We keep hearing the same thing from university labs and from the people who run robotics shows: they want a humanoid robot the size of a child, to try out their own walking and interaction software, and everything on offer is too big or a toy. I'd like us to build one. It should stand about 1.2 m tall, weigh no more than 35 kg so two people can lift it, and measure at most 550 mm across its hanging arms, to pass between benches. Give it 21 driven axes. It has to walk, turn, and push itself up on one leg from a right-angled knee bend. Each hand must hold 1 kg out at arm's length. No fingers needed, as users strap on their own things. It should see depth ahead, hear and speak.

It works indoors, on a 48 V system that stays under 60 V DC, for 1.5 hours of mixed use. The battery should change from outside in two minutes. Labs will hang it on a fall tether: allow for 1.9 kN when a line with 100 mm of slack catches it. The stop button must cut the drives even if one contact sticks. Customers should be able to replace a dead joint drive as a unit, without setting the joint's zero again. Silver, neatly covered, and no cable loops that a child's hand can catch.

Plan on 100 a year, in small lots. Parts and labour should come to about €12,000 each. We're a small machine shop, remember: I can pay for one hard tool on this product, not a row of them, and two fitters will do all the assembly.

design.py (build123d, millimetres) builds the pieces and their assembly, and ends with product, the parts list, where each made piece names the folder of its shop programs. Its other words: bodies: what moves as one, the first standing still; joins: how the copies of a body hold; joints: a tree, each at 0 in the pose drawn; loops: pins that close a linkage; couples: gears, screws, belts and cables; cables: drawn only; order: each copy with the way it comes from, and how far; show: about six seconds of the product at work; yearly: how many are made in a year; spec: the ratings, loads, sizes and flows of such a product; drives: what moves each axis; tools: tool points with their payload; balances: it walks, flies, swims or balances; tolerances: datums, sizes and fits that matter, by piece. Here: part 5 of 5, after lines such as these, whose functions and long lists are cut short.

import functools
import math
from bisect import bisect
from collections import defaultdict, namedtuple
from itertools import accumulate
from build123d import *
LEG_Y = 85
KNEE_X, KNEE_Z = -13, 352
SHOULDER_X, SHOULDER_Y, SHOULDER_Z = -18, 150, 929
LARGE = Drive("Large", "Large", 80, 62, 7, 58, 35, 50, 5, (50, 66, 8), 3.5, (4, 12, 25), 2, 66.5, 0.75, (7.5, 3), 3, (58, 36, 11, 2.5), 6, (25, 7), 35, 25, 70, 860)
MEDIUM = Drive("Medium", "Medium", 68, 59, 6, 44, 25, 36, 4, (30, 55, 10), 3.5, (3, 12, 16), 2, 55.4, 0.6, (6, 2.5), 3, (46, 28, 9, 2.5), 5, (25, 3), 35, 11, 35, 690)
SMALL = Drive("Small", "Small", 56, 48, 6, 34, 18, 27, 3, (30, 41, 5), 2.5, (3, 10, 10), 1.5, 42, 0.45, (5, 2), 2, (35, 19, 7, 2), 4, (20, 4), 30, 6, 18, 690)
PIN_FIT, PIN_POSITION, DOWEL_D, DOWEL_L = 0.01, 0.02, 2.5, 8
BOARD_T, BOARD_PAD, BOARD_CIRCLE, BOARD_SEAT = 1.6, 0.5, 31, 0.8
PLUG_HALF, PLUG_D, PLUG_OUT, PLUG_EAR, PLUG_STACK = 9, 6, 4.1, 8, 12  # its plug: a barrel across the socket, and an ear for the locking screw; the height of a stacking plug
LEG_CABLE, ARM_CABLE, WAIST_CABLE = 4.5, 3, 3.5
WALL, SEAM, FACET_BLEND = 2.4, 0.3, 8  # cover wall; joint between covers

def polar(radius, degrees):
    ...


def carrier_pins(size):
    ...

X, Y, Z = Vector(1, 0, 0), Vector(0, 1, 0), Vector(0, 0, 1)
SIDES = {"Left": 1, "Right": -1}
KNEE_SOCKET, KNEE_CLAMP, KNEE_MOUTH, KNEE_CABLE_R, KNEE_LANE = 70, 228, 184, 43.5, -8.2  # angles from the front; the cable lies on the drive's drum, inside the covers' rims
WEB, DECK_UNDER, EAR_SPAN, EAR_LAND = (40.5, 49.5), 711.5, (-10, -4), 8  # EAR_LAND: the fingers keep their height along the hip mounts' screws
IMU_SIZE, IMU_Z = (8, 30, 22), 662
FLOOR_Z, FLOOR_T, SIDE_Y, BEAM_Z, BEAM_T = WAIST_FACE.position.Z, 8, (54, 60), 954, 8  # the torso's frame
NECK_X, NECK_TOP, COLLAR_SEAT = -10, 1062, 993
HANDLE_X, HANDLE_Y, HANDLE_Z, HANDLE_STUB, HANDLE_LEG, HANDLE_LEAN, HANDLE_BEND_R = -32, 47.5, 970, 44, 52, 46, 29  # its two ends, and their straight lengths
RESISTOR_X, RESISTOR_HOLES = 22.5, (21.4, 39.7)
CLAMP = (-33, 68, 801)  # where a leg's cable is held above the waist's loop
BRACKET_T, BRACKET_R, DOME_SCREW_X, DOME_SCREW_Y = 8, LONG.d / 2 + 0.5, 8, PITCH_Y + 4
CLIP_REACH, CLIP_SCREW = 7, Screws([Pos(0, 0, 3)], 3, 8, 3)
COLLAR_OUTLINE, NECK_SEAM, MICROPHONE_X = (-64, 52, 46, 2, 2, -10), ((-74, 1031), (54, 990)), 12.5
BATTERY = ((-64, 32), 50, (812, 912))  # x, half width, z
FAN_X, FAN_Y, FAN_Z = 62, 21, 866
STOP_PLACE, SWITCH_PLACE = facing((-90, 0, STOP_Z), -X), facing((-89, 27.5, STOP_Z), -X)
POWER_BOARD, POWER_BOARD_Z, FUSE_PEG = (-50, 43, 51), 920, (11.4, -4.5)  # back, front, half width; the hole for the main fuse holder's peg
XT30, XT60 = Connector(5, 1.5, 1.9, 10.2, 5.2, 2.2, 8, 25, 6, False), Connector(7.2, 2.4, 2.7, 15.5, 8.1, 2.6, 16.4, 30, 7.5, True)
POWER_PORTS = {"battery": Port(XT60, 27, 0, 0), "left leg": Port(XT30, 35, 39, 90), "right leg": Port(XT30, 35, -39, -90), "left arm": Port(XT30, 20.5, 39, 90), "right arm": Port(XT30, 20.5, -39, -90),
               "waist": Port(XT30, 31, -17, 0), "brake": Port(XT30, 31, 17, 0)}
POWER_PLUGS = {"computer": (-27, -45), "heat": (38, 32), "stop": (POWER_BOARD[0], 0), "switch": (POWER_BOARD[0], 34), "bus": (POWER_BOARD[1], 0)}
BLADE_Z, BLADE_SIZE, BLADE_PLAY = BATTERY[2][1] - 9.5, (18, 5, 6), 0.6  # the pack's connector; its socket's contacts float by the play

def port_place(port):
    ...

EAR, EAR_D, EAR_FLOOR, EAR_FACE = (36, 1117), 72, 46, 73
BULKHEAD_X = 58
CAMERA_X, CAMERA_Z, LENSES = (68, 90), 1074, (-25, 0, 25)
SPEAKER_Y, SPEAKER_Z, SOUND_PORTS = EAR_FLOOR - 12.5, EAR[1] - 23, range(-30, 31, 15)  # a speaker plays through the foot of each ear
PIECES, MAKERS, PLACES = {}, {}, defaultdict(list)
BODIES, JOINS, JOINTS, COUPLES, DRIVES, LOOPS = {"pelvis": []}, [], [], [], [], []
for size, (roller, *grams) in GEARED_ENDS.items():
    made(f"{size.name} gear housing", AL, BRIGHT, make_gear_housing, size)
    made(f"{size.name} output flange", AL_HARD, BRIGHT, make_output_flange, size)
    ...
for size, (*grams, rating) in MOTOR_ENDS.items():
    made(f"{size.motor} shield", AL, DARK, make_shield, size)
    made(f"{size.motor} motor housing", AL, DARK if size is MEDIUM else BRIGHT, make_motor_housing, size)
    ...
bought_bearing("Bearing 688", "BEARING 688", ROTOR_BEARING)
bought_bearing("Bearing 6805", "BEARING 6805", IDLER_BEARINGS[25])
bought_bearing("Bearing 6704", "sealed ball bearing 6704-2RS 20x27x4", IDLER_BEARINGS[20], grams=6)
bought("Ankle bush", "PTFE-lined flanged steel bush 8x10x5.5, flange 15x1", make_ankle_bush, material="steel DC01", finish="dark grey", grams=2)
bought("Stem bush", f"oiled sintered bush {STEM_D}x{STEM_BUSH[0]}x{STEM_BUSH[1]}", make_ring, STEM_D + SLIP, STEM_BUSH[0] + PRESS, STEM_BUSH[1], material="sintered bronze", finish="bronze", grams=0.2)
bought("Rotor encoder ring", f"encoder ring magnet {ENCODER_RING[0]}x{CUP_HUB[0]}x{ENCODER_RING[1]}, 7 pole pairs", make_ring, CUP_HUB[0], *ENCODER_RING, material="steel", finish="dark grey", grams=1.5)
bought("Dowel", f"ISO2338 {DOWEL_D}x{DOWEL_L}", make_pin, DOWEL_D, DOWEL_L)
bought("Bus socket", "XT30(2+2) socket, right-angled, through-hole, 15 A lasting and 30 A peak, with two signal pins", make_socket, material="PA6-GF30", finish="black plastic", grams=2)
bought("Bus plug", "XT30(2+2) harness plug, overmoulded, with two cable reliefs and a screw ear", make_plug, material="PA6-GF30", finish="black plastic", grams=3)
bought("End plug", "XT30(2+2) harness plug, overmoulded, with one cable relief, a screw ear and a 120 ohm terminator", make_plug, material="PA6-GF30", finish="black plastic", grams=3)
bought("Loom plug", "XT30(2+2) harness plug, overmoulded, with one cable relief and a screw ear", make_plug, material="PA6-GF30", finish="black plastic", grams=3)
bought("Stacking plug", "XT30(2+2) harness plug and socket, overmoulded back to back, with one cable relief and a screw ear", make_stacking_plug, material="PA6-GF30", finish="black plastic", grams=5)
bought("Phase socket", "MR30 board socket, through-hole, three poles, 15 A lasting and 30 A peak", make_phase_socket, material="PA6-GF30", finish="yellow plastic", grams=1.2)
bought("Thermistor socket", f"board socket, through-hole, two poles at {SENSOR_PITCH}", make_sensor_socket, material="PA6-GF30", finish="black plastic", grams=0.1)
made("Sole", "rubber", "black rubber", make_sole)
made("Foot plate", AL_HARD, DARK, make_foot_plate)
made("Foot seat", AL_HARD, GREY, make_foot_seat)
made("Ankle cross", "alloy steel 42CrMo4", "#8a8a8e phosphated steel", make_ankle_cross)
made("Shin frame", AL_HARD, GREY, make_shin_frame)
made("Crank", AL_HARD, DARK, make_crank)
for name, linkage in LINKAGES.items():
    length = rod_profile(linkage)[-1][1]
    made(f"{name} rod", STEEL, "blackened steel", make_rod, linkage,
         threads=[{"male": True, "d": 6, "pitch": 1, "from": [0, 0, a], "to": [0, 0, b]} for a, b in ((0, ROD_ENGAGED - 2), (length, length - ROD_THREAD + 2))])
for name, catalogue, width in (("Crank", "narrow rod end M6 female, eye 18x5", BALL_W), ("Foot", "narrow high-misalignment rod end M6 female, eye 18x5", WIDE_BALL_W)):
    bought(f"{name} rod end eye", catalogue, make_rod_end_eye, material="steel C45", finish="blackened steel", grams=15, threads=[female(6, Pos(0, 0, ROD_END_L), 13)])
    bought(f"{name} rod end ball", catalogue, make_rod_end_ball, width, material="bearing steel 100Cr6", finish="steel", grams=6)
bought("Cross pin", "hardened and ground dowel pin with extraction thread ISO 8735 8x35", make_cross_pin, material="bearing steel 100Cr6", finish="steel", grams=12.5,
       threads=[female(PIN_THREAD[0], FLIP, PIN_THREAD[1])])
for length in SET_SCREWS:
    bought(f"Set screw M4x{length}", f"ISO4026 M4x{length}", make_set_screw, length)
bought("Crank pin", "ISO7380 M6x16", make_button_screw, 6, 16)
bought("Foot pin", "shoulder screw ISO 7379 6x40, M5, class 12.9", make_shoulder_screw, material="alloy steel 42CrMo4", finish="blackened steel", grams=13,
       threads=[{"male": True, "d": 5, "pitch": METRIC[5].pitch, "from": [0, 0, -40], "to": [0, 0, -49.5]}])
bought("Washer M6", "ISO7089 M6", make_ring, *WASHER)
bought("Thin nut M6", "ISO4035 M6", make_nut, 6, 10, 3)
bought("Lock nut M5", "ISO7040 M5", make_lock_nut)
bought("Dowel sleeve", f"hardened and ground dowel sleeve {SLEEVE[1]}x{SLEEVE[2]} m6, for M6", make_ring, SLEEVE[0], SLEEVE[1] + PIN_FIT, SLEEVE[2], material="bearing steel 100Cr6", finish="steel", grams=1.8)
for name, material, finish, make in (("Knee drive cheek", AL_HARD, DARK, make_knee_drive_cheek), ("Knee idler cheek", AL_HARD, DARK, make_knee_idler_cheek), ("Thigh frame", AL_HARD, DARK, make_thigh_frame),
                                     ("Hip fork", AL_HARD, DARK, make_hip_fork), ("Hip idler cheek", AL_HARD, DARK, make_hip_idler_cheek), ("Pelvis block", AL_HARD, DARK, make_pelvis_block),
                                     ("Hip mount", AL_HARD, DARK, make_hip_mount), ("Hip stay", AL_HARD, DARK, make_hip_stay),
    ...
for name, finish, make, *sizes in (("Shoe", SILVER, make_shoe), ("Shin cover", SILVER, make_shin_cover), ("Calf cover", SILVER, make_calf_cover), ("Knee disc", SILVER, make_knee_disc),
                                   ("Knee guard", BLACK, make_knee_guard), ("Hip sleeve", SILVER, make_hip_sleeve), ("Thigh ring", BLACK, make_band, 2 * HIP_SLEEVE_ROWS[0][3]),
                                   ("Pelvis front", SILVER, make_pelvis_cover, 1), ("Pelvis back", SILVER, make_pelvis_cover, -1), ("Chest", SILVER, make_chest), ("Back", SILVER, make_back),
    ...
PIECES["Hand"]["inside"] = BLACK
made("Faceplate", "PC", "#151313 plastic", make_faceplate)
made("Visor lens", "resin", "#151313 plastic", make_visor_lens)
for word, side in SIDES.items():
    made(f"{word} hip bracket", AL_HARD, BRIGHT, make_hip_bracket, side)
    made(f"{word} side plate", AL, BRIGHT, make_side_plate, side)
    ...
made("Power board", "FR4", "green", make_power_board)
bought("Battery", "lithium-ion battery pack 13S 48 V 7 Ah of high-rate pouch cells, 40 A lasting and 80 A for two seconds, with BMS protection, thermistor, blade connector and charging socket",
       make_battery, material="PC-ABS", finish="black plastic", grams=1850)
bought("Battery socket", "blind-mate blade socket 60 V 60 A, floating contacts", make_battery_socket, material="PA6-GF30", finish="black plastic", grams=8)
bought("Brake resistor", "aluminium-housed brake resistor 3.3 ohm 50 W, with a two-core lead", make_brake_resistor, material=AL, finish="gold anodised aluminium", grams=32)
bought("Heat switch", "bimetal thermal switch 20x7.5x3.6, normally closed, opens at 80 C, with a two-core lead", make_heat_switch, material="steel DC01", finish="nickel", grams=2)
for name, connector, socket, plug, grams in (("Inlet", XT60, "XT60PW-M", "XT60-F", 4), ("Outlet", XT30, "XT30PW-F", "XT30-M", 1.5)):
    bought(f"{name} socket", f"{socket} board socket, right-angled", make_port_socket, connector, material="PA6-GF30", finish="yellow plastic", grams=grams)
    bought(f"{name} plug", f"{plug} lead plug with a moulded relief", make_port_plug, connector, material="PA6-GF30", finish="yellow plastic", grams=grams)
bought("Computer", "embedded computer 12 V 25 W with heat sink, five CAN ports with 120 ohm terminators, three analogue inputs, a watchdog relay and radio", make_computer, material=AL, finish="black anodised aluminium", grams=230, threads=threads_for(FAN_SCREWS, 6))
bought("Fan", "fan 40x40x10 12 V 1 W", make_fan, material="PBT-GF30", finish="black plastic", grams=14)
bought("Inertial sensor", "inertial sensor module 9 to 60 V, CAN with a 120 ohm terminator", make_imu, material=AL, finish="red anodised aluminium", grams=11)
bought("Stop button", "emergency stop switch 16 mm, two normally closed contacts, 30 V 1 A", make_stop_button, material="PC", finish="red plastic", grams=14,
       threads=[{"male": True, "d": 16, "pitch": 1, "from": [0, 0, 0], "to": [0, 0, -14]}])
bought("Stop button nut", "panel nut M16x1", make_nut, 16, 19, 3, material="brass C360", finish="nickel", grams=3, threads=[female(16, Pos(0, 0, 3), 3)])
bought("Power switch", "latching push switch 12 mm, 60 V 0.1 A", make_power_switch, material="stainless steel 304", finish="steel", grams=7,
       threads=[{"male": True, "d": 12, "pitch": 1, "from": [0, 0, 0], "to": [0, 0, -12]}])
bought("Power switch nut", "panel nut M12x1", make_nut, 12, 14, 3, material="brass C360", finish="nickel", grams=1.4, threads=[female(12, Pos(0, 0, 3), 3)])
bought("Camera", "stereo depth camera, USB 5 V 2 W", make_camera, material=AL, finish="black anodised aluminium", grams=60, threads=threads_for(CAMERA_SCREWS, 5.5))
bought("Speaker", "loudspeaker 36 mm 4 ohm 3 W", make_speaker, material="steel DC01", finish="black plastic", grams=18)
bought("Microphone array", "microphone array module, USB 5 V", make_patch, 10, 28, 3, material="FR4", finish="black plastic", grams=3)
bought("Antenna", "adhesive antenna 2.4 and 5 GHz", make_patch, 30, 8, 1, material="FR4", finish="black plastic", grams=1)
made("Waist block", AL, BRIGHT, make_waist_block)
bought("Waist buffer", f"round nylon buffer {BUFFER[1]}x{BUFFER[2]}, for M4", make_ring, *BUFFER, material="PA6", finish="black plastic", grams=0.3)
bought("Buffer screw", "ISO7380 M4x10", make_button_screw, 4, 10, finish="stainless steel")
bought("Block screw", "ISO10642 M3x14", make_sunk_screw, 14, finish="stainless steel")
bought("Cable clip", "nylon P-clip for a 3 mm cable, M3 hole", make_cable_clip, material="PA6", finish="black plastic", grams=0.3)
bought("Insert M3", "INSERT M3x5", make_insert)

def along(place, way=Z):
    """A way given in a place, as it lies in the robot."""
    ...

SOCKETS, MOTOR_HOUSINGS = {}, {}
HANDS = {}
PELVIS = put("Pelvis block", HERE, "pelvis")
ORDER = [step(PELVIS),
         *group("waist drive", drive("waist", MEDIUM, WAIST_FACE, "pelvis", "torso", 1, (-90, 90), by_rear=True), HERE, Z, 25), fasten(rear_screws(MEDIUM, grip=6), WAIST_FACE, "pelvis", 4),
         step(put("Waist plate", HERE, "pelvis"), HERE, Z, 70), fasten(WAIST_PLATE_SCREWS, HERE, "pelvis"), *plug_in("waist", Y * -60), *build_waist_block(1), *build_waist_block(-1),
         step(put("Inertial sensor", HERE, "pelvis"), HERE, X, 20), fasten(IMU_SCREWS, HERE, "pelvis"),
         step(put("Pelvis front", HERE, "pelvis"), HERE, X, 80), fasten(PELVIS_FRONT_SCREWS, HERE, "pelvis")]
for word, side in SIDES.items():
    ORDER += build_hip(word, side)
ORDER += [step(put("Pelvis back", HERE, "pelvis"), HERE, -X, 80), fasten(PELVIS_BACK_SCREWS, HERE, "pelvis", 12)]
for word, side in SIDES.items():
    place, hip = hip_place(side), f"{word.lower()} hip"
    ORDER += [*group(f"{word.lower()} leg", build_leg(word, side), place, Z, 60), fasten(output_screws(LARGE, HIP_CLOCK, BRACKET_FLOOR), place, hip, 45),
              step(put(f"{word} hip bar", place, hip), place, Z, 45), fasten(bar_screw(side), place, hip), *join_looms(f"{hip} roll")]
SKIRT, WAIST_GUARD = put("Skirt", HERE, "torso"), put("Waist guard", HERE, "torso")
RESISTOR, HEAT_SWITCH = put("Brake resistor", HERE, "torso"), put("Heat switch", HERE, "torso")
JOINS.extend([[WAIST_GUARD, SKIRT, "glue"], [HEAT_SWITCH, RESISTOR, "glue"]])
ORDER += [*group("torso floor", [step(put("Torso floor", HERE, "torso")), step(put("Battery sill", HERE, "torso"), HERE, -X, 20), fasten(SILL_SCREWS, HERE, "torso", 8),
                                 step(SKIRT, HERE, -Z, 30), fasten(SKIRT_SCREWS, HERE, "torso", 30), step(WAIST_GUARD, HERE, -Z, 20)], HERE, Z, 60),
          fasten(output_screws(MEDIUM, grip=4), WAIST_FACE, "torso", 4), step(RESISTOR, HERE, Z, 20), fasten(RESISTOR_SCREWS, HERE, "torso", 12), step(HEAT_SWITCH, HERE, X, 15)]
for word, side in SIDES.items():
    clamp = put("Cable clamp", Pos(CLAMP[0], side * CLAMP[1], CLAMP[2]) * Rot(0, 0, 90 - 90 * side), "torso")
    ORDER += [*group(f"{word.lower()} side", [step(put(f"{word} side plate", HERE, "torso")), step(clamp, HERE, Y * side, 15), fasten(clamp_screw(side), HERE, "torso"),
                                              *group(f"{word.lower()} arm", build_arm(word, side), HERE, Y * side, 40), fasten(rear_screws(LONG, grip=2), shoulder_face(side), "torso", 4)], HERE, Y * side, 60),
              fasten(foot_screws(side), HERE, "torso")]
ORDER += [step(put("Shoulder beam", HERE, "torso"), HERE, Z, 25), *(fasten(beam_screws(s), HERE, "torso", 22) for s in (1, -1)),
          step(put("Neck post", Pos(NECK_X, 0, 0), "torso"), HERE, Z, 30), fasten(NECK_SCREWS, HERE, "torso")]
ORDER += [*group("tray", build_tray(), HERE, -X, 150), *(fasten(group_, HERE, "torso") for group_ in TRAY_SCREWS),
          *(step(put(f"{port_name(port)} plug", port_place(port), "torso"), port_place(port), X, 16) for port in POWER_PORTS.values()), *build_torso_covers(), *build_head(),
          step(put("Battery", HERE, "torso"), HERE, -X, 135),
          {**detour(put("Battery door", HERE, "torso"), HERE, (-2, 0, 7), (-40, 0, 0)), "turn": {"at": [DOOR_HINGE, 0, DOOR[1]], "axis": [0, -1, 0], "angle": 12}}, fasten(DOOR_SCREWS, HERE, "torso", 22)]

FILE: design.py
# ================================================================ Electrics
# Battery rail: 13S pack, 48 V, 7 Ah, 40 A lasting and 80 A for two seconds, with its own protection; two 6 mm2 leads to the power board and its 40 A fuse.
#   The robot draws 4 A on average (200 W, 1.5 hours), 30 A through a hard move and 70 A for an instant. The pack is charged in place, through the door.
#   The power switch on the back wakes the 12 V converter, which also holds the stop switches on: off, it leaves both rails dead.
# Drive rail: 48 V behind two transistor switches in series (80 V, 250 A, 5 milliohms each), each held on by one of the stop button's two contacts, so that either cuts the drives.
#   The precharge runs through the first, and through a transistor of its own on the second contact. The computer reads the volts behind each switch at every start, and its watchdog relay drops both.
#   What the drives feed back and the pack won't take, a chopper burns in the brake resistor from 57.7 V up (17 A in pulses; a landing brings under 100 J).
#   A chopper that sticks is cut three ways: the computer sees it and drops both switches, its slow 5 A fuse opens, and so does the heat switch on the resistor, which also drops both.
#   Five chains, each with its fuse, and with a power pair and a CAN pair in one jacket. A chain is spliced through its plugs, so a drive's socket carries only its own current:
#   legs, 1.25 mm2, 20 A fuse (12 A through a hard move; the controller holds the peak to 30 A), in three looms that plug into each other at the hip roll and knee drives:
#     the pelvis's to hip pitch; the leg's to hip roll, hip yaw and knee; the shin's to upper and lower ankle
#   arms, 0.5 mm2, 7 A fuse (2 A, 12 A peak): shoulder pitch, shoulder roll, arm yaw, elbow
#   waist, 0.75 mm2, 7 A fuse (1.5 A, 11 A peak): waist drive, inertial sensor
#   Each CAN pair has 120 ohms at both ends: in the computer's port, and in the limb's end plug or the inertial sensor.
#   Each motor (29, 15 or 8 A peak) plugs into its own driver board (100 V, 50 A transistors), which also reads both encoders and the winding's thermistor. No joint has a brake.
# 12 V, 3 A, from the power board ahead of the switches: the computer, and from it both fans and both speakers. The five CAN pairs, the three readings and the watchdog's loop reach it in one cable.
# 5 V, 2 A, from the computer: camera and microphones. The camera's cable, the speakers' and the antennas' pass down the neck post.
# The leads of the stop button and the power switch are plugged in with the back cover held 100 off, and their slack then lies over the power board.
CABLES = []


def outlet(joint, way, stack=0):
    """A cable's end at one of the two reliefs of a drive's plug, or of the plug stacked on it: its link, its place, and the way it leaves."""
    link, mouth = SOCKETS[joint]
    return link, (mouth * Pos(way * PLUG_HALF, 0, PLUG_OUT + stack)).position, Vector(along(mouth, X * way))


def on_top(x, y, z):
    return "torso", Vector(x, y, z), Z


def port_end(name, aside=0):
    """A cable's end at the relief of its plug on the power board."""
    port = POWER_PORTS[name]
    place = port_place(port)
    return "torso", (place * Pos(port.connector.end, aside, port.connector.height / 2)).position, Vector(along(place, X))


def board_plug(name, way=Z, height=BOARD_T):
    return "torso", Vector(*POWER_PLUGS[name], POWER_BOARD_Z + height), way


def computer_plug(x, y):
    return on_top(x, y, FAN_Z + 28)


def run(link, *points):
    return [(link, Vector(p)) for p in points]


def cable(d, start, end, *runs, finish="black rubber"):
    """At each point it follows the circle through that point and its neighbours."""
    stops = [start[:2], *(stop for stretch in runs for stop in stretch), end[:2]]
    chords = [b[1] - a[1] for a, b in zip(stops, stops[1:])]
    ways = [start[2], *((a / a.length ** 2 + b / b.length ** 2).normalized() for a, b in zip(chords, chords[1:])), -end[2]]
    CABLES.append({"d": d, "finish": finish, "through": [[link, list(point), list(way)] for (link, point), way in zip(stops, ways)]})


def wire_side(w, side):
    def mirrored(link, *points):
        return run(link, *((x, side * y, z) for x, y, z in points))

    def in_leg(link, *points):
        return run(link, *((x, side * LEG_Y + y, z) for x, y, z in points))

    hip, fork, thigh, shin, shoulder, arm_fork = (f"{w} {link}" for link in ("hip", "hip fork", "thigh", "shin", "shoulder", "arm fork"))
    sheath = [(KNEE_X + u, KNEE_LANE, KNEE_Z + v) for u, v in (polar(KNEE_CABLE_R, a) for a in (KNEE_MOUTH, (KNEE_MOUTH + KNEE_CLAMP) / 2, KNEE_CLAMP))]
    clip = (SHOULDER_X - DOME_SCREW_X - CLIP_REACH, SHOULDER_Y + DOME_SCREW_Y, SHOULDER_Z + BRACKET_R + ARM_CABLE / 2 + 1.1)
    cable(LEG_CABLE, port_end(f"{w} leg"), outlet(f"{w} hip pitch", -side),
          mirrored("torso", (35, 76, 919), (33, 82, 906), (22, 75, 886), (-14, 68, 858),
                   *(Vector(CLAMP) + Z * up for up in (9, 0, -9)), (-23, 68, 769), (-6, 71, 766), (5, 69, 769), (17, 61, 767), (19, 47, 757), (0, 37, 744)),
          mirrored("pelvis", (-27, 43, 721)))
    cable(LEG_CABLE, outlet(f"{w} hip pitch", side), outlet(f"{w} hip roll", -side, PLUG_STACK),
          mirrored("pelvis", (-48, 27, 675), (-53, 33, 669), (-54, 50, 667), (-52, 59, 673), (-50, 63, 677)),
          mirrored(hip, (-31, 89, 686), (-28, 96, 691), (-9, 127, 681), (-11, 123, 656), (-19, 113, 643), (-24, 112, 630)))
    cable(LEG_CABLE, outlet(f"{w} hip roll", side), outlet(f"{w} hip yaw", -side), mirrored(hip, (-17, 132, 579), (-13, 132, 570), (-10, 129, 542)), mirrored(fork, (-28, 124, 520), (-36, 118, 518)))
    cable(LEG_CABLE, outlet(f"{w} knee", 1, PLUG_STACK), outlet(f"{w} upper ankle", 1),
          in_leg(thigh, (-16, -30, 412), (-24, -32, 421), (-29, -26, 432), (-31, -14, 436), (-31, -3, 431), (-30, 2, 421), (-28, -1, 403), (-33, -5, 394)),
          in_leg(shin, (-40, -8, 388), *sheath, (-38, -8, 316), (-32, -5, 306), (-37, 17, 289), (-38, 22, 287), (-40, 30, 281)))
    cable(LEG_CABLE, outlet(f"{w} upper ankle", -1), outlet(f"{w} lower ankle", -1), in_leg(shin, (-43, 28, 231), (-45, 16, 225), (-47, -16, 226), (-49, -28, 221)))
    cable(ARM_CABLE, port_end(f"{w} arm"), outlet(f"{w} shoulder pitch", side), mirrored("torso", (21, 74, 919), (20, 76, 908), (13, 72, 898), (2, 67, 897)))
    cable(ARM_CABLE, outlet(f"{w} shoulder pitch", -side), outlet(f"{w} shoulder roll", -side),
          mirrored("torso", (-50, 65, 913), (-52, 66, 930), (-50, 66, 938), (-48, 66, 942), (-31, 68, 958), (-20, 68, 961), (1, 67, 956),
                   (9, 65, 946), (13, 69, 922), (13, 80, 912), (14, 95, 917), (8, 97, 949), (1, 94, 958)),
          mirrored(shoulder, (-29, 88, 959), clip, (-31, 144, 959), (-39, 166, 957)))
    cable(ARM_CABLE, outlet(f"{w} shoulder roll", side), outlet(f"{w} arm yaw", side),
          mirrored(shoulder, (-38, 165, 901), (-38, 138, 899), (-38, 123, 912), (-43, 119, 927)), mirrored(arm_fork, (-56, 131, 933), (-60, 140, 916), (-54, 131, 894), (-49, 133, 871)))
    cable(4, ("torso", Vector(BATTERY[0][1] + 7, side * 12.4, BLADE_Z), Y * side), port_end("battery", side * XT60.pitch / 2),
          mirrored("torso", (40, 23, 906), (49, 32, 913), (66, 29, 917), (71, 14, 922), (65, 6, 925)), finish="red rubber" if side < 0 else "black rubber")
    cable(1.6, on_top(FAN_X + 1.5, side * 21, FAN_Z + 20), computer_plug(55, side * 24), mirrored("torso", (70, 19, 901), (67, 20, 907), (58, 23, 907)))
    cable(1.6, ("torso", Vector(EAR[0] - 10, side * (SPEAKER_Y + 3), SPEAKER_Z), -X), computer_plug(57, side * 36),
          mirrored("torso", (10, 27, 1090), (-1, 13, 1080), (-13, 4, 1041), (-12, 7, 995), (-9, 7, 956), (10, 15, 949), (42, 27, 942), (55, 37, 920)))
    cable(1.2, ("torso", Vector(BULKHEAD_X - 37, side * 2.2, 1076), Vector(-1, side * 0.3, 0).normalized()), computer_plug(51, side * 10),
          mirrored("torso", (-2, 3, 1069), (-17, 1, 1050), (-12, 3, 1006), (-15, 2, 961), (5, 4, 950), (38, 9, 945), (51, 10, 926)))


for word, side in SIDES.items():
    wire_side(word.lower(), side)
cable(LEG_CABLE, outlet("left hip yaw", 1), outlet("left knee", -1),
      run("left hip fork", (-37, 57, 520), (-9, 43, 523), (6, 40, 511), (6, 38, 492)),
      run("left thigh", (1, 38, 485), (-26, 46, 471), (-32, 62, 455), (-19, 70, 443), (24, 63, 434), (35, 62, 413), (32, 61, 397), (24, 60, 390)))
cable(LEG_CABLE, outlet("right hip yaw", -1), outlet("right knee", -1),
      run("right hip fork", (-29, -52, 517), (-24, -47, 513)),
      run("right thigh", (-19, -44, 481), (-33, -55, 471), (-42, -68, 470), (-45, -89, 466), (-27, -111, 451), (-5, -114, 446), (15, -112, 441), (35, -107, 417), (34, -108, 400), (26, -109, 391)))
cable(ARM_CABLE, outlet("left arm yaw", -1), outlet("left elbow", -1),
      run("left arm fork", (-31, 186, 875), (-10, 194, 865)), run("left upper arm", (-13, 194, 846), (-43, 187, 839), (-48, 169, 834), (-47, 152, 825), (-44, 149, 802)))
cable(ARM_CABLE, outlet("right arm yaw", 1), outlet("right elbow", -1),
      run("right arm fork", (-33, -189, 877), (-24, -192, 875)), run("right upper arm", (-7, -194, 860), (-9, -195, 850), (-36, -191, 839), (-51, -170, 832), (-52, -164, 822)))
cable(WAIST_CABLE, port_end("waist"), outlet("waist", -1),
      run("torso", (66, -21, 926), (71, -33, 926), (62, -49, 911), (51, -48, 880), (46, -48, 830),
          (45, -24, 810), (42, 15, 807), (28, 35, 805), (9, 36, 797), (2, 35, 784), (-14, 39, 757), (-36, 25, 760), (-43, 9, 757)),
      run("pelvis", (-44, 1, 738), (-39, 7, 729)))
cable(2.5, outlet("waist", 1), ("pelvis", Vector(WEB[1] + IMU_SIZE[0] / 2, 0, IMU_Z + IMU_SIZE[2] / 2), Z),
      run("pelvis", (6, 58, 717), (21, 63, 715), (35, 58, 708), (45, 45, 700), (54, 21, 696), (55, 6, 690)))
cable(3, ("torso", Vector(RESISTOR_X, 25, FLOOR_Z + FLOOR_T + 8), Y), port_end("brake"),
      run("torso", (28, 37, 798), (43, 44, 810), (48, 50, 833), (51, 50, 881), (62, 47, 911), (69, 31, 927), (65, 21, 926)))
cable(2, ("torso", Vector(RESISTOR_X + 8.8, 10, FLOOR_Z + FLOOR_T + 7), Y), board_plug("heat"),
      run("torso", (38, 26, 798), (47, 42, 812), (50, 47, 840), (47, 48, 885), (50, 48, 925), (44, 42, 938), (37, 32, 932)))
cable(3, board_plug("computer"), computer_plug(49, -39), run("torso", (-26, -44, 933), (-12, -41, 943), (27, -39, 942), (48, -39, 927)))
cable(3, board_plug("bus", X, -1.5), computer_plug(56, 0), run("torso", (54, 1, 915), (58, 1, 907)))
cable(2.5, ("torso", (STOP_PLACE * Pos(0, 0, -26)).position, X), board_plug("stop", -X, BOARD_T + 1.3), run("torso", (-35, 7, 946), (-14, -2, 943), (-29, -27, 940), (-48, -7, 948), (-74, -9, 931), (-67, -2, 921)))
cable(2.5, ("torso", (SWITCH_PLACE * Pos(0, 0, -18)).position, X), board_plug("switch", -X, BOARD_T + 1.3), run("torso", (-39, 23, 951), (-22, 31, 944), (-29, 47, 931), (-62, 45, 947), (-78, 39, 932), (-65, 34, 918)))
cable(3, on_top(CAMERA_X[0] + 6, 15, CAMERA_Z + 11), computer_plug(49, 37),
      run("torso", (71, 14, 1094), (50, 13, 1099), (25, 11, 1090), (-4, 5, 1064), (-9, 3, 1033), (-9, 2, 992), (-9, 2, 970), (3, 8, 950), (28, 19, 945), (47, 34, 926)))
cable(2, ("torso", Vector(MICROPHONE_X, 0, COLLAR_SEAT + WALL), -Z), computer_plug(49, -18), run("torso", (15, 0, 980), (29, -7, 968), (44, -20, 946), (48, -25, 922)))


def copies(piece):
    shape = MAKERS[piece]()
    return [place * shape for place in PLACES[piece]]


if __name__ == "__main__":
    assembly = Compound(children=[
        *copies("Large gear housing"),  # Large gear housing
        *copies("Large output flange"),  # Large output flange
        *copies("Large driver board"),  # Large driver board
        *copies("Large thermal pad"),  # Large thermal pad
        *copies("Large output bearing inner ring"),  # Large output bearing inner ring
        *copies("Large output bearing outer ring"),  # Large output bearing outer ring
        *copies("Large lip seal"),  # Large lip seal
        *copies("Large ring gear"),  # Large ring gear
        *copies("Large planet carrier"),  # Large planet carrier
        *copies("Large middle carrier"),  # Large middle carrier
        *copies("Large sun gear"),  # Large sun gear
        *copies("Medium gear housing"),  # Medium gear housing
        *copies("Medium output flange"),  # Medium output flange
        *copies("Medium driver board"),  # Medium driver board
        *copies("Medium thermal pad"),  # Medium thermal pad
        *copies("Medium output bearing inner ring"),  # Medium output bearing inner ring
        *copies("Medium output bearing outer ring"),  # Medium output bearing outer ring
        *copies("Medium lip seal"),  # Medium lip seal
        *copies("Medium ring gear"),  # Medium ring gear
        *copies("Medium planet carrier"),  # Medium planet carrier
        *copies("Medium middle carrier"),  # Medium middle carrier
        *copies("Medium sun gear"),  # Medium sun gear
        *copies("Small gear housing"),  # Small gear housing
        *copies("Small output flange"),  # Small output flange
        *copies("Small driver board"),  # Small driver board
        *copies("Small thermal pad"),  # Small thermal pad
        *copies("Small output bearing inner ring"),  # Small output bearing inner ring
        *copies("Small output bearing outer ring"),  # Small output bearing outer ring
        *copies("Small lip seal"),  # Small lip seal
        *copies("Small ring gear"),  # Small ring gear
        *copies("Small planet carrier"),  # Small planet carrier
        *copies("Small middle carrier"),  # Small middle carrier
        *copies("Small sun gear"),  # Small sun gear
        *copies("Large shield"),  # Large shield
        *copies("Large motor housing"),  # Large motor housing
        *copies("Large rotor shaft"),  # Large rotor shaft
        *copies("Large rotor cup"),  # Large rotor cup
        *copies("Large stator"),  # Large stator
        *copies("Large rotor magnets"),  # Large rotor magnets
        *copies("Large output encoder magnet"),  # Large output encoder magnet
        *copies("Medium shield"),  # Medium shield
        *copies("Medium motor housing"),  # Medium motor housing
        *copies("Medium rotor shaft"),  # Medium rotor shaft
        *copies("Medium rotor cup"),  # Medium rotor cup
        *copies("Medium stator"),  # Medium stator
        *copies("Medium rotor magnets"),  # Medium rotor magnets
        *copies("Medium output encoder magnet"),  # Medium output encoder magnet
        *copies("Small shield"),  # Small shield
        *copies("Small motor housing"),  # Small motor housing
        *copies("Small rotor shaft"),  # Small rotor shaft
        *copies("Small rotor cup"),  # Small rotor cup
        *copies("Small stator"),  # Small stator
        *copies("Small rotor magnets"),  # Small rotor magnets
        *copies("Small output encoder magnet"),  # Small output encoder magnet
        *copies("Long shield"),  # Long shield
        *copies("Long motor housing"),  # Long motor housing
        *copies("Long rotor shaft"),  # Long rotor shaft
        *copies("Long rotor cup"),  # Long rotor cup
        *copies("Long stator"),  # Long stator
        *copies("Long rotor magnets"),  # Long rotor magnets
        *copies("Long output encoder magnet"),  # Long output encoder magnet
        *copies("Bearing 688 inner ring"),  # Bearing 688 inner ring
        *copies("Bearing 688 outer ring"),  # Bearing 688 outer ring
        *copies("Bearing 6805 inner ring"),  # Bearing 6805 inner ring
        *copies("Bearing 6805 outer ring"),  # Bearing 6805 outer ring
        *copies("Bearing 6704 inner ring"),  # Bearing 6704 inner ring
        *copies("Bearing 6704 outer ring"),  # Bearing 6704 outer ring
        *copies("Ankle bush"),  # Ankle bush
        *copies("Stem bush"),  # Stem bush
        *copies("Rotor encoder ring"),  # Rotor encoder ring
        *copies("Dowel"),  # Dowel
        *copies("Bus socket"),  # Bus socket
        *copies("Bus plug"),  # Bus plug
        *copies("End plug"),  # End plug
        *copies("Loom plug"),  # Loom plug
        *copies("Stacking plug"),  # Stacking plug
        *copies("Phase socket"),  # Phase socket
        *copies("Thermistor socket"),  # Thermistor socket
        *copies("Sole"),  # Sole
        *copies("Foot plate"),  # Foot plate
        *copies("Foot seat"),  # Foot seat
        *copies("Ankle cross"),  # Ankle cross
        *copies("Shin frame"),  # Shin frame
        *copies("Crank"),  # Crank
        *copies("Upper rod"),  # Upper rod
        *copies("Lower rod"),  # Lower rod
        *copies("Crank rod end eye"),  # Crank rod end eye
        *copies("Crank rod end ball"),  # Crank rod end ball
        *copies("Foot rod end eye"),  # Foot rod end eye
        *copies("Foot rod end ball"),  # Foot rod end ball
        *copies("Cross pin"),  # Cross pin
        *copies("Set screw M4x6"),  # Set screw M4x6
        *copies("Set screw M4x4"),  # Set screw M4x4
        *copies("Crank pin"),  # Crank pin
        *copies("Foot pin"),  # Foot pin
        *copies("Washer M6"),  # Washer M6
        *copies("Thin nut M6"),  # Thin nut M6
        *copies("Lock nut M5"),  # Lock nut M5
        *copies("Dowel sleeve"),  # Dowel sleeve
        *copies("Knee drive cheek"),  # Knee drive cheek
        *copies("Knee idler cheek"),  # Knee idler cheek
        *copies("Thigh frame"),  # Thigh frame
        *copies("Hip fork"),  # Hip fork
        *copies("Hip idler cheek"),  # Hip idler cheek
        *copies("Pelvis block"),  # Pelvis block
        *copies("Hip mount"),  # Hip mount
        *copies("Hip stay"),  # Hip stay
        *copies("Waist plate"),  # Waist plate
        *copies("Waist block"),  # Waist block
        *copies("Waist buffer"),  # Waist buffer
        *copies("Buffer screw"),  # Buffer screw
        *copies("Block screw"),  # Block screw
        *copies("Torso floor"),  # Torso floor
        *copies("Shoulder beam"),  # Shoulder beam
        *copies("Battery sill"),  # Battery sill
        *copies("Handle"),  # Handle
        *copies("Neck post"),  # Neck post
        *copies("Shoulder bracket"),  # Shoulder bracket
        *copies("Arm fork"),  # Arm fork
        *copies("Arm idler cheek"),  # Arm idler cheek
        *copies("Elbow carrier"),  # Elbow carrier
        *copies("Elbow fork"),  # Elbow fork
        *copies("Elbow idler cheek"),  # Elbow idler cheek
        *copies("Forearm spar"),  # Forearm spar
        *copies("Shoulder ring"),  # Shoulder ring
        *copies("Shoe"),  # Shoe
        *copies("Shin cover"),  # Shin cover
        *copies("Calf cover"),  # Calf cover
        *copies("Knee disc"),  # Knee disc
        *copies("Knee guard"),  # Knee guard
        *copies("Hip sleeve"),  # Hip sleeve
        *copies("Thigh ring"),  # Thigh ring
        *copies("Pelvis front"),  # Pelvis front
        *copies("Pelvis back"),  # Pelvis back
        *copies("Chest"),  # Chest
        *copies("Back"),  # Back
        *copies("Belly band front"),  # Belly band front
        *copies("Belly band back"),  # Belly band back
        *copies("Skirt"),  # Skirt
        *copies("Battery door"),  # Battery door
        *copies("Waist guard"),  # Waist guard
        *copies("Collar"),  # Collar
        *copies("Neck"),  # Neck
        *copies("Battery tray"),  # Battery tray
        *copies("Head frame"),  # Head frame
        *copies("Cable clamp"),  # Cable clamp
        *copies("Knee cable clamp"),  # Knee cable clamp
        *copies("Camera hood"),  # Camera hood
        *copies("Pivot cap"),  # Pivot cap
        *copies("Elbow pocket"),  # Elbow pocket
        *copies("Crown"),  # Crown
        *copies("Helmet back"),  # Helmet back
        *copies("Visor band"),  # Visor band
        *copies("Shoulder dome"),  # Shoulder dome
        *copies("Arm sleeve"),  # Arm sleeve
        *copies("Arm sleeve mirrored"),  # Arm sleeve mirrored
        *copies("Arm ring"),  # Arm ring
        *copies("Hand"),  # Hand
        *copies("Faceplate"),  # Faceplate
        *copies("Visor lens"),  # Visor lens
        *copies("Left hip bracket"),  # Left hip bracket
        *copies("Left side plate"),  # Left side plate
        *copies("Left hip bar"),  # Left hip bar
        *copies("Left hip cowl"),  # Left hip cowl
        *copies("Left helmet half"),  # Left helmet half
        *copies("Left ear"),  # Left ear
        *copies("Thigh cover left half"),  # Thigh cover left half
        *copies("Upper arm cover left half"),  # Upper arm cover left half
        *copies("Forearm cover left half"),  # Forearm cover left half
        *copies("Elbow cap left"),  # Elbow cap left
        *copies("Right hip bracket"),  # Right hip bracket
        *copies("Right side plate"),  # Right side plate
        *copies("Right hip bar"),  # Right hip bar
        *copies("Right hip cowl"),  # Right hip cowl
        *copies("Right helmet half"),  # Right helmet half
        *copies("Right ear"),  # Right ear
        *copies("Thigh cover right half"),  # Thigh cover right half
        *copies("Upper arm cover right half"),  # Upper arm cover right half
        *copies("Forearm cover right half"),  # Forearm cover right half
        *copies("Elbow cap right"),  # Elbow cap right
        *copies("Power board"),  # Power board
        *copies("Battery"),  # Battery
        *copies("Battery socket"),  # Battery socket
        *copies("Brake resistor"),  # Brake resistor
        *copies("Heat switch"),  # Heat switch
        *copies("Inlet socket"),  # Inlet socket
        *copies("Inlet plug"),  # Inlet plug
        *copies("Outlet socket"),  # Outlet socket
        *copies("Outlet plug"),  # Outlet plug
        *copies("Computer"),  # Computer
        *copies("Fan"),  # Fan
        *copies("Inertial sensor"),  # Inertial sensor
        *copies("Stop button"),  # Stop button
        *copies("Stop button nut"),  # Stop button nut
        *copies("Power switch"),  # Power switch
        *copies("Power switch nut"),  # Power switch nut
        *copies("Camera"),  # Camera
        *copies("Speaker"),  # Speaker
        *copies("Microphone array"),  # Microphone array
        *copies("Antenna"),  # Antenna
        *copies("Cable clip"),  # Cable clip
        *copies("Insert M3"),  # Insert M3
        *copies("Screw M3x12"),  # Screw M3x12
        *copies("Screw M2x5"),  # Screw M2x5
        *copies("Screw M3x35"),  # Screw M3x35
        *copies("Screw M5x12"),  # Screw M5x12
        *copies("Screw M3x8"),  # Screw M3x8
        *copies("Tapping screw 2.9x16"),  # Tapping screw 2.9x16
        *copies("Screw M4x12"),  # Screw M4x12
        *copies("Screw M4x10"),  # Screw M4x10
        *copies("Screw M3x10"),  # Screw M3x10
        *copies("Screw M3x14"),  # Screw M3x14
        *copies("Screw M5x16"),  # Screw M5x16
        *copies("Screw M6x25"),  # Screw M6x25
        *copies("Screw M3x20"),  # Screw M3x20
        *copies("Tapping screw 2.9x19"),  # Tapping screw 2.9x19
        *copies("Tapping screw 2.9x25"),  # Tapping screw 2.9x25
        *copies("Tapping screw 2.9x13"),  # Tapping screw 2.9x13
        *copies("Screw M4x16"),  # Screw M4x16
        *copies("Screw M3x30"),  # Screw M3x30
        *copies("Screw M3x6"),  # Screw M3x6
        *copies("Tapping screw 2.9x9.5"),  # Tapping screw 2.9x9.5
        *copies("Screw M6x16"),  # Screw M6x16
    ])

product = {
    "name": "Humanoid robot",
    "yearly": 100,  # pilot lots of a development platform
    "pieces": PIECES, "bodies": BODIES, "joins": JOINS, "joints": JOINTS, "loops": LOOPS, "couples": COUPLES, "drives": DRIVES, "cables": CABLES, "order": ORDER,
    "tolerances": {f"{size.name} {piece}": {"general": "ISO 2768-fH", "features": [{"at": list((pin * Pos(0, 0, -2)).position), "d": size.pin, "position": PIN_POSITION} for pin in carrier_pins(size)]}
                   for size in (LARGE, MEDIUM, SMALL) for piece in ("output flange", "planet carrier")},  # three drive pins go in at once
    "balances": True,  # unpowered it sinks, and hangs on its tether
    "tools": [{"on": copy, "at": list(place.position), "payload_kg": 1} for copy, place in HANDS.values()],
    "show": [
        {"move": {"right shoulder pitch": 95, "right shoulder roll": 30, "right elbow": 80, "right arm yaw": 20, "left shoulder pitch": -20, "waist": -20}, "seconds": 1.2},
        {"move": {"right arm yaw": -35, "right elbow": 60, "left shoulder roll": 25, "left arm yaw": 30}, "seconds": 0.7},
        {"move": {"right arm yaw": 30, "right elbow": 85, "waist": 15}, "seconds": 0.7},
        {"move": {"left hip pitch": 60, "left hip roll": 10, "left hip yaw": 15, "left knee": 85, "left ankle pitch": 15, "right shoulder pitch": 35, "right shoulder roll": 8, "right arm yaw": 0,
                  "right elbow": 55, "left shoulder pitch": -30, "left shoulder roll": 8, "left arm yaw": 0, "left elbow": 30, "waist": 10}, "seconds": 1.1},
        {"move": {"left hip pitch": 0, "left hip roll": 0, "left hip yaw": 0, "left knee": 0, "left ankle pitch": 0, "waist": 0}, "seconds": 0.7},
        {"move": {"right hip pitch": 60, "right hip roll": 10, "right hip yaw": 15, "right knee": 85, "right ankle pitch": 15, "left shoulder pitch": 35, "left elbow": 55,
                  "right shoulder pitch": -30, "right elbow": 30, "waist": -10}, "seconds": 1.0},
        {"move": {"right hip pitch": 0, "right hip roll": 0, "right hip yaw": 0, "right knee": 0, "right ankle pitch": 0, "left shoulder pitch": 0, "left shoulder roll": 0, "left elbow": 0,
                  "right shoulder pitch": 0, "right shoulder roll": 0, "right elbow": 0, "waist": 0}, "seconds": 0.9}],
    "spec": {"grams": 26000, "size": [None, None, 1200], "volts": 48, "run_hours": 1.5,
             "loads": [{"on": "Handle-1", "newtons": 1900, "way": [0, 0, 1],  # caught by the tether after a drop of 100
                        "at": [HANDLE_X - HANDLE_STUB - polar(HANDLE_LEG, HANDLE_LEAN)[0], 0, HANDLE_Z + polar(HANDLE_LEG, HANDLE_LEAN)[1]]}]},
}
